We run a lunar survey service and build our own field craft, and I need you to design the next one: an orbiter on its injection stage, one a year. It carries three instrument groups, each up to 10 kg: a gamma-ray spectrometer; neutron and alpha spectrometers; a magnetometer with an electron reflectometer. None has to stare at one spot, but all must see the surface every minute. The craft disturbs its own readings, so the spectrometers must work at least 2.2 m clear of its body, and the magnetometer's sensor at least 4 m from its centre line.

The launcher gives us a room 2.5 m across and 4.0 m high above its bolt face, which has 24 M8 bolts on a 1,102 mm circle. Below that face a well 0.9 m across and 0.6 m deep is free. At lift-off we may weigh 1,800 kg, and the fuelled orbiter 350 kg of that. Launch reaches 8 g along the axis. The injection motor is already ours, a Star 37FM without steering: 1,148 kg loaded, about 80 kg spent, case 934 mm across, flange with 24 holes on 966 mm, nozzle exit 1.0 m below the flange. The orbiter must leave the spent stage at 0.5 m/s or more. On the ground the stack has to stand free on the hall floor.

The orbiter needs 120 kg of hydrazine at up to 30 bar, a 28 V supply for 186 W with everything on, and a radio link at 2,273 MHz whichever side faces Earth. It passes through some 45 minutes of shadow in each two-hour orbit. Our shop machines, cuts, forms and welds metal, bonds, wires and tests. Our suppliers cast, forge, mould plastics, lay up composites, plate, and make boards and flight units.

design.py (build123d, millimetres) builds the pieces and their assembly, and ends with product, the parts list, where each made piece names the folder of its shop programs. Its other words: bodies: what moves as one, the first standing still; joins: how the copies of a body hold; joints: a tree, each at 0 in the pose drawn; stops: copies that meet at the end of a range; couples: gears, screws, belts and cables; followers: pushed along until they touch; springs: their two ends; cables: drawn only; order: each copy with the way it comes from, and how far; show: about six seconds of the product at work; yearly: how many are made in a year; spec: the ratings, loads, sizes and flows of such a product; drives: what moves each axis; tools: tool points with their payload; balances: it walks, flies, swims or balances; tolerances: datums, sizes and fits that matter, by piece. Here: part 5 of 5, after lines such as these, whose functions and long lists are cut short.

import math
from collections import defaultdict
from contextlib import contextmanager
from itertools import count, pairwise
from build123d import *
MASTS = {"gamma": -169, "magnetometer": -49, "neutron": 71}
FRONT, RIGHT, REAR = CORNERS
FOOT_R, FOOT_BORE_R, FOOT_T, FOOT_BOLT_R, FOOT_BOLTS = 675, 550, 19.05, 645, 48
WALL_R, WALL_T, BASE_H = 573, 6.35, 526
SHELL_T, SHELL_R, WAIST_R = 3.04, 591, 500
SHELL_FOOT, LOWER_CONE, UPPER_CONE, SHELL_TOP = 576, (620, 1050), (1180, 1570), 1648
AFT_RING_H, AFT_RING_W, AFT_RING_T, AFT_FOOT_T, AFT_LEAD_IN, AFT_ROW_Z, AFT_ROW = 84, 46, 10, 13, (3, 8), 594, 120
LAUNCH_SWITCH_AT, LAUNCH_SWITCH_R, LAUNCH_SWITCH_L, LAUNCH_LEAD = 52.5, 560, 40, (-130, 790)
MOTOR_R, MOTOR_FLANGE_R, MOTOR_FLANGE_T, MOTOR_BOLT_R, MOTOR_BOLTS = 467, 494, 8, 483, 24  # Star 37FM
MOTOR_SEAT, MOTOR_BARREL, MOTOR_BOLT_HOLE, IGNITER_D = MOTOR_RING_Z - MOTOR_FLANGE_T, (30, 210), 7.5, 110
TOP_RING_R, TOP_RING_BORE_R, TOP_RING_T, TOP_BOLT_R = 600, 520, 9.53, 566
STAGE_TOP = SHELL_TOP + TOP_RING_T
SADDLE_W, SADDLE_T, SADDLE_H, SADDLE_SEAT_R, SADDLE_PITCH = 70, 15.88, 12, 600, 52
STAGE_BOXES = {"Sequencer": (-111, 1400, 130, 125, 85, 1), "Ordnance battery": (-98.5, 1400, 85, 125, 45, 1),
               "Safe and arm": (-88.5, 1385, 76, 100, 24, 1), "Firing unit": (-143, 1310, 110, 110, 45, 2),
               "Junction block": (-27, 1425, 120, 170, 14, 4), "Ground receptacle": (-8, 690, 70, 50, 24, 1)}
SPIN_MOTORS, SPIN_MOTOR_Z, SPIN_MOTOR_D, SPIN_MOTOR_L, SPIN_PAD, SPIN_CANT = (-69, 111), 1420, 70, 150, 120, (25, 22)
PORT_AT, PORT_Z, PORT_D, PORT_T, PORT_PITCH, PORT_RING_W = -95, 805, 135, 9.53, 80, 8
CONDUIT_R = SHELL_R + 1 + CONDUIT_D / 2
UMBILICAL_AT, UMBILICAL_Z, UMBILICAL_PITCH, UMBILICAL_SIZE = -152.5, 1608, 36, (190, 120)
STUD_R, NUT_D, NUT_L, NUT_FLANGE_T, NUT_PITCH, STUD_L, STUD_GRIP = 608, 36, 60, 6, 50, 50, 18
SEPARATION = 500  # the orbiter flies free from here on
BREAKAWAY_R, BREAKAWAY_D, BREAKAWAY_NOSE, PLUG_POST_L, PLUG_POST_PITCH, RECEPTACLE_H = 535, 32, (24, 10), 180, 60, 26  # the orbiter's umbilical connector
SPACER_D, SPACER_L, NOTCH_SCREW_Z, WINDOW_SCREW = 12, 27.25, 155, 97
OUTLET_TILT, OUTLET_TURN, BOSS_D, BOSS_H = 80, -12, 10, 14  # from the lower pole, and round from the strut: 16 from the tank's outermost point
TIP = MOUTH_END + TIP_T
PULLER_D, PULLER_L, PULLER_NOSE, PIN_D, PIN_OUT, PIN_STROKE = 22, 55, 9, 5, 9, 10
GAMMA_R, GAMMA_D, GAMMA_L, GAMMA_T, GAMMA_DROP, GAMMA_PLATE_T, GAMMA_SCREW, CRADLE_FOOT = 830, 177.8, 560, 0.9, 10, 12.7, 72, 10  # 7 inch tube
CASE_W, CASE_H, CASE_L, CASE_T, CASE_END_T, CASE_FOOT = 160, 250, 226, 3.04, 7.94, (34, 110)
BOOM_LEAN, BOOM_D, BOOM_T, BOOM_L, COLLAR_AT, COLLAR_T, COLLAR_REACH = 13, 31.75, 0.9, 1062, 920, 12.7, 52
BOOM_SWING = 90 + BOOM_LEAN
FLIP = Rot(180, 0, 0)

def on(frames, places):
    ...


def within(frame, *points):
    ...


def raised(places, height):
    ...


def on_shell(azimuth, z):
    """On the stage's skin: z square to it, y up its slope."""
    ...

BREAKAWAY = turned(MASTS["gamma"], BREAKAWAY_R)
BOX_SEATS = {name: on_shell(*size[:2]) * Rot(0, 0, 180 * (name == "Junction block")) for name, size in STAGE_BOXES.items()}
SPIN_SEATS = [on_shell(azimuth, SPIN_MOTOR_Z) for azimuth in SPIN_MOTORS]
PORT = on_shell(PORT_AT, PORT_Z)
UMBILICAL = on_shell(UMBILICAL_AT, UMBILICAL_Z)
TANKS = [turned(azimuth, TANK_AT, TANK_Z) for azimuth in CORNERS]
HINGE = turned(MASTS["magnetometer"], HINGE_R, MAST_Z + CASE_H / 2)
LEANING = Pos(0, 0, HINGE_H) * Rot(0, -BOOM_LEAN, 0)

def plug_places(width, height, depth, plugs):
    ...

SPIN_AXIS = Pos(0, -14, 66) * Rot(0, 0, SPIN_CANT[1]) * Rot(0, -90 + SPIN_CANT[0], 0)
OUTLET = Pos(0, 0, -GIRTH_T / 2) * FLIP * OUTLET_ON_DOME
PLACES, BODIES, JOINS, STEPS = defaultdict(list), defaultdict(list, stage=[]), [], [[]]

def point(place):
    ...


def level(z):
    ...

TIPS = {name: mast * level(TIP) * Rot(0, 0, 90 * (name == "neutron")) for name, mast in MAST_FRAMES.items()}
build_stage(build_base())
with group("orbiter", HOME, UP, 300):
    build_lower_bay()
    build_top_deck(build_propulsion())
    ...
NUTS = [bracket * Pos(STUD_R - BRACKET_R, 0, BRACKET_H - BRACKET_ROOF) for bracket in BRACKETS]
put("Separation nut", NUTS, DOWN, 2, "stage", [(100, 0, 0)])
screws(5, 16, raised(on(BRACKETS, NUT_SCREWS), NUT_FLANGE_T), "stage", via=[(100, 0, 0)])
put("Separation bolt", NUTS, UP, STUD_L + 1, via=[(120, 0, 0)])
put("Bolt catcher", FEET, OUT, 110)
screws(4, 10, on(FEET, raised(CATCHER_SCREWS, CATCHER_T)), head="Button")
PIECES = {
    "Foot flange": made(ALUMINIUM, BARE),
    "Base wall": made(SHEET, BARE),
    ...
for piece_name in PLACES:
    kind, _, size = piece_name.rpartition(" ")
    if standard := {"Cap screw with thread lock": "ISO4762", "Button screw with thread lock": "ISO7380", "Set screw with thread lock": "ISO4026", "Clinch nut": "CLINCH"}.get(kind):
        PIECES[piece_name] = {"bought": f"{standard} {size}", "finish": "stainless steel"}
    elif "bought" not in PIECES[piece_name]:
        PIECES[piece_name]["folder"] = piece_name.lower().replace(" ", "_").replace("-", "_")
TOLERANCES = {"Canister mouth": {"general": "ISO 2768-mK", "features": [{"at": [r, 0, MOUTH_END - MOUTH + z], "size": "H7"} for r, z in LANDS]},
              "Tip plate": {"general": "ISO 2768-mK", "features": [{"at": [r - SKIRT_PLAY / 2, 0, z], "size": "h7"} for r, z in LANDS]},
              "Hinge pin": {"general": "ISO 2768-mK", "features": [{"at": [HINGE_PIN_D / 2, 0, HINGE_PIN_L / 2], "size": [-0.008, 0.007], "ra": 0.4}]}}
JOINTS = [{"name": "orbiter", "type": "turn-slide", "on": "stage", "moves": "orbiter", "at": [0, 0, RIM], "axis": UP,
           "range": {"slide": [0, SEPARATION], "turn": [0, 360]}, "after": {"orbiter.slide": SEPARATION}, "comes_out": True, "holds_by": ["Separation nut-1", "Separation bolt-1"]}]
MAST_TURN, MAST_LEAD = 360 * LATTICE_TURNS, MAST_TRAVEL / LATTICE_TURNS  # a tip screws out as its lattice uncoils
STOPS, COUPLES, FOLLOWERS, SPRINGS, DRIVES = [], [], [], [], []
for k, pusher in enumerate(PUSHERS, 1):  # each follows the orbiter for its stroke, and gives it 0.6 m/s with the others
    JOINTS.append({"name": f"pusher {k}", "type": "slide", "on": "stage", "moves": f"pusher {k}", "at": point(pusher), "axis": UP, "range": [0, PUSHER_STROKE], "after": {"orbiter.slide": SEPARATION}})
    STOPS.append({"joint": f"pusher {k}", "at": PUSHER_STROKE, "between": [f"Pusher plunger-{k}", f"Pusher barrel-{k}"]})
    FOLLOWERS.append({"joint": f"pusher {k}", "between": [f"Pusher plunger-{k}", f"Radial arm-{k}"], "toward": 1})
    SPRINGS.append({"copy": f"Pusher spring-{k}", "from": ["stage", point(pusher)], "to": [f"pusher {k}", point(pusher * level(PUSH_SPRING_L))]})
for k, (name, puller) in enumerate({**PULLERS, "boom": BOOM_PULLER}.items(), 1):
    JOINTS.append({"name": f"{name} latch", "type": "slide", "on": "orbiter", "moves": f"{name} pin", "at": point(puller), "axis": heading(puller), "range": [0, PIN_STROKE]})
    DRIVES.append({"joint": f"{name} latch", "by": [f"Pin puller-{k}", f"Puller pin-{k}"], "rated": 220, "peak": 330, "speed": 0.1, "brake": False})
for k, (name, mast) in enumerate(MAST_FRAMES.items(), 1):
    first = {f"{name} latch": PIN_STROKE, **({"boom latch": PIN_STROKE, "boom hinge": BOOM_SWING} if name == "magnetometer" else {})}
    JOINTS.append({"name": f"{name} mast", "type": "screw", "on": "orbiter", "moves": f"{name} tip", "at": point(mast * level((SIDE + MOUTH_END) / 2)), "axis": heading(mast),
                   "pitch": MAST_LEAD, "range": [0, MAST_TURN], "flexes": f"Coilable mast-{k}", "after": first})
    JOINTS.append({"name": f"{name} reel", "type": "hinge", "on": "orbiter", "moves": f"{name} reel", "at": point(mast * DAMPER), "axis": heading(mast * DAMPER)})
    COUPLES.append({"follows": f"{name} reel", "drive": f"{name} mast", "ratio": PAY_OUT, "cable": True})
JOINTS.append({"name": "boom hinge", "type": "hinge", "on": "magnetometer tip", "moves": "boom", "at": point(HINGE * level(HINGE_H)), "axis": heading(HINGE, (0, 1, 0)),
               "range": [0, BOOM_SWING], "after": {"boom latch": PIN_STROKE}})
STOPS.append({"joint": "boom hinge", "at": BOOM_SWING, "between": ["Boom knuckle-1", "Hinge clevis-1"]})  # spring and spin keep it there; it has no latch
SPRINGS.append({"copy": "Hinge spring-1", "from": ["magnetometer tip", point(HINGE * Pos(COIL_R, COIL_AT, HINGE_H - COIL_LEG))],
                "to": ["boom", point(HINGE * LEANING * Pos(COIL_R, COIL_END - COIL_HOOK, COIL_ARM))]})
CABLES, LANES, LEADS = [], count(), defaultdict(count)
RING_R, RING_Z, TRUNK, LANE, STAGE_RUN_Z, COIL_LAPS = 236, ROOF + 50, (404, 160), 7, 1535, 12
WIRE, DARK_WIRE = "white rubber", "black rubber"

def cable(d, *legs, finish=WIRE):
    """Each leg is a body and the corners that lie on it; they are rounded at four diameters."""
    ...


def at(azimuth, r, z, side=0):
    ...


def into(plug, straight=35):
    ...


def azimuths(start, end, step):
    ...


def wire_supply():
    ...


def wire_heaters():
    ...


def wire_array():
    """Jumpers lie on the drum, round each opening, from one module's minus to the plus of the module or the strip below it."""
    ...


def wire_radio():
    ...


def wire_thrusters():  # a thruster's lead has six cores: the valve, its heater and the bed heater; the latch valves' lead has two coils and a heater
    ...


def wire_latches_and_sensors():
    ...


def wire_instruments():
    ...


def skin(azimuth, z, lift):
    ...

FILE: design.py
def wire_stage():
    plugs = {name: on(raised(seat, SADDLE_H), plug_places(*STAGE_BOXES[name][2:])) for name, seat in BOX_SEATS.items()}
    sequencer, battery, arm, receptacle = (plugs[name][0] for name in ("Sequencer", "Ordnance battery", "Safe and arm", "Ground receptacle"))
    firing, junction = plugs["Firing unit"], plugs["Junction block"]
    motors = on(raised(SPIN_SEATS, SADDLE_H), SPIN_AXIS * level(-SPIN_MOTOR_L / 2) * FLIP)

    def run(start, end, lane):
        return [skin(a, STAGE_RUN_Z, 7 + 4 * lane) for a in (start, *azimuths(start, end, 10))]

    def over_conduit(azimuth):
        return [at(azimuth, CONDUIT_R + out, z) for out, z in ((18, STAGE_RUN_Z), (46, STAGE_TOP + 20))]

    def down_shell(start, end, top, bottom, lift):
        heights = [top, *(z for z in (UPPER_CONE[0], LOWER_CONE[1], LOWER_CONE[0]) if bottom < z < top), bottom]
        return [skin(start + (end - start) * (top - z) / (top - bottom), z, lift) for z in heights]

    cable(4, ("stage", *into(battery)[::-1], *into(sequencer)))
    cable(4, ("stage", *into(arm, 70)[::-1], *into(sequencer, 50)))
    cable(4, ("stage", *into(sequencer, 50)[::-1], skin(-128, 1500, 30), *into(firing[1], 60)))
    cable(3, ("stage", *into(firing[0], 50)[::-1], *run(-130, -42, 0), *into(junction[0], 40)), finish=DARK_WIRE)
    cable(3, ("stage", *into(junction[1])[::-1], *into(motors[0], 25)), finish=DARK_WIRE)
    cable(3, ("stage", *into(junction[2], 50)[::-1], *run(-42, SPIN_MOTORS[1] + 16, 1), *into(motors[1], 25)), finish=DARK_WIRE)
    cable(3, ("stage", *into(junction[3], 50)[::-1], *down_shell(-38, -8, 1290, 810, 14), *into(receptacle, 25)), finish=DARK_WIRE)
    for lane, (azimuth, nut) in enumerate(zip((FRONT, RIGHT, REAR - 360), NUTS), 2):
        way = math.copysign(5, azimuth + 130)
        cable(3, ("stage", *into(firing[0], 50)[::-1], *run(-130, azimuth - way, lane), *over_conduit(azimuth), *into(nut * level(-NUT_L - 12) * FLIP, 25)), finish=DARK_WIRE)
    igniter_z = MOTOR_SEAT + MOTOR_BARREL[1] + MOTOR_R + 6
    cable(4, ("stage", *into(arm, 60)[::-1], *over_conduit(-86), at(-86, 150, igniter_z), at(-86, IGNITER_D / 2, igniter_z)))
    seat = raised(BOX_SEATS["Safe and arm"], SADDLE_H)[0]
    cable(6, ("stage", *within(seat, (0, -STAGE_BOXES["Safe and arm"][3] / 2, 14), (0, -110, 14)), *down_shell(-88, -88, 1230, 860, 14), *within(PORT, (PORT_D / 2 + 4, 20, 6), (PORT_D / 2 + 2, 0, 6))))
    cable(16, ("stage", *within(UMBILICAL, (0, -10, SPACER_L + SHELL_T), (0, -10, 165), (0, 170, 115), (0, 160, -45), (0, STAGE_TOP - UMBILICAL_Z, -45))))
    plug = raised(BREAKAWAY, STAGE_TOP + PLUG_POST_L - 30)[0] * FLIP
    cable(6, ("stage", at(UMBILICAL_AT, SHELL_R - 53, STAGE_TOP + 10), at(UMBILICAL_AT, 480, STAGE_TOP + 10), at(MASTS["gamma"], 480, STAGE_TOP + 40), *into(plug, 60)), finish=DARK_WIRE)
    grommet, z = on_shell(*LAUNCH_LEAD), BASE_H + AFT_FOOT_T + LAUNCH_SWITCH_L
    for azimuth in (LAUNCH_SWITCH_AT - 180, LAUNCH_SWITCH_AT):
        ring = [at(a, LAUNCH_SWITCH_R, z + 30) for a in (azimuth, *azimuths(azimuth, LAUNCH_LEAD[0], 15)[:-1])]
        cable(3, ("stage", at(azimuth, LAUNCH_SWITCH_R, z), *ring, *into(grommet * FLIP * level(SHELL_T), 25)))
    cable(4, ("stage", *within(grommet, (0, 0, -SHELL_T), (0, 0, 20)), *down_shell(-122, LAUNCH_LEAD[0], 1480, LAUNCH_LEAD[1] + 40, 8)[::-1], *into(sequencer, 50)))
    cable(10, ("stage", at(-95, TOP_RING_R - 5, STAGE_TOP), at(-95, TOP_RING_R - 5, STAGE_TOP + 70), at(-90, TOP_RING_R + 66, STAGE_TOP + 60), skin(-92, 1480, 70), skin(-93, 1330, 70), *down_shell(-96, -98, 1230, AFT_ROW_Z, 24),
               at(-96, WALL_R + 12, 470), at(-96, WALL_R + 12, FOOT_T + 5), at(-90, FOOT_R - 10, FOOT_T + 5)), finish="red rubber")


# Rails                                     Source                                                   Cable
#   array, 36 V 13 A a panel in full sun    strings of 16 cells, each with its diode, on the strips  two leads of 1.3 mm2 a panel to Array, joined there on seven contacts a pole
#   bus, 28 V                               array through the charge switch; battery, fused at 15 A  Battery, nine contacts a pole
#   main, 28 V 12 A                         bus through the main switch, which is off while the umbilical's first loop is closed, and under 22 V
#   ground power and charge, 3 A each       umbilical hose, breakaway plug and receptacle            Umbilical; off the stage a shorting cap closes the loops
#   instruments, 28 V 2.2 A, and logic, 5 V main, fused at 4 A; regulator on the Command board       Command to Supply
#   drive, 28 V 7 A                         main, fused at 10 A                                      Command to Supply, on contacts of its own
#   armed, 28 V 7 A                         drive through the arming plug and the arm switch, which is off while the second loop is closed,
#                                           and drops out 0.5 s after the controller's last pulse
#   ordnance, 28 V 10 A for 20 ms           the stage's battery, through Sequencer and Firing unit   kept charged through the Ground receptacle
# Loads and sensors                         Driver or input                                          Cable
#   six thruster valves, 0.9 A each         Command board, a fuse and a switch each                  Valves
#   three latch valves, 0.9 A together      Command board, one switch to open and one to close       Valves
#   bed heaters 0.65 A, valve heaters 0.8 A Command board, switched; on their thermostats            Valves
#   four wax pin pullers, 0.36 A each       Command board, a fuse, a switch and an end switch each   Latches
#   sun, limb and pressure sensors          controller's two capture inputs and its converter        Signals
#   gamma, neutron and alpha heads          Spectrometer electronics, 0.45 A, switched; serial link  Signals, and a harness coiled in each of two masts
#   magnetometer and reflectometer          their own stack, 0.16 A, switched; serial link           Signals, coiled in its mast; a lead inside the boom
#   two transponders, 0.9 A when keyed      Power board, fused at 2 A; a link and a key line each    Radio, Signals, and a coaxial feed to each antenna
#   tank heaters 1.1 A, line heaters 0.4 A  Power board, fused at 2 A and 1 A                        Heaters
#   battery heater, 0.18 A                  Power board, fused at 0.5 A                              Battery
#   two launch switches                     Sequencer, whose clock starts when both have opened      through the shell, and up it
#   three separation nuts, two spin motors  Firing unit and Junction block                           under the conduit; the motor's igniter from Safe and arm
wire_supply()
wire_heaters()
wire_array()
wire_radio()
wire_thrusters()
wire_latches_and_sensors()
wire_instruments()
wire_stage()

product = {
    "name": "Orbiter on its injection stage",
    "yearly": 1,
    "pieces": PIECES,
    "bodies": BODIES,
    "joins": JOINS,
    "joints": JOINTS,
    "stops": STOPS,
    "couples": COUPLES,
    "followers": FOLLOWERS,
    "springs": SPRINGS,
    "drives": DRIVES,
    "balances": True,
    "tools": [{"on": on_copy, "at": point(place), "payload_kg": 0} for on_copy, place in
              (("Gamma housing-1", TIPS["gamma"] * level(GAMMA_R + GAMMA_D / 2 - TIP)), ("Alpha spectrometer-1", TIPS["neutron"] * level(CASE_L + 180)),
               ("Magnetometer sensor-1", HINGE * LEANING * level(BOOM_L + 40)))],
    "tolerances": TOLERANCES,
    "cables": CABLES,
    "order": STEPS[0],
    "show": [{"move": {"orbiter.slide": SEPARATION}, "seconds": 1},
             {"move": {"orbiter.turn": 90, **{drive["joint"]: PIN_STROKE for drive in DRIVES}}, "seconds": 0.8, "steady": True},
             {"move": {"orbiter.turn": 180, "boom hinge": BOOM_SWING}, "seconds": 1.4, "steady": True},
             {"move": {"orbiter.turn": 360, **{f"{name} mast": MAST_TURN for name in MASTS}}, "seconds": 2.8, "steady": True}],
    # Orbiter 171 kg with dry tanks (they take 138 kg of hydrazine) and motor 1148 kg; 140 kg for stage and base ring is an estimate
    "spec": {"grams": 1459000, "volts": 28, "watts": 186, "hot": {copy: 40 for copy in BODIES["orbiter"] if "heater" in copy},
             "flows": [{"of": "hydrazine", "bar": 30, "in": point(TANKS[0] * OUTLET * level(BOSS_H / 2)), "out": point(PLACES["Axial thruster"][0] * level(100)), "bore": 2.5}]},
}
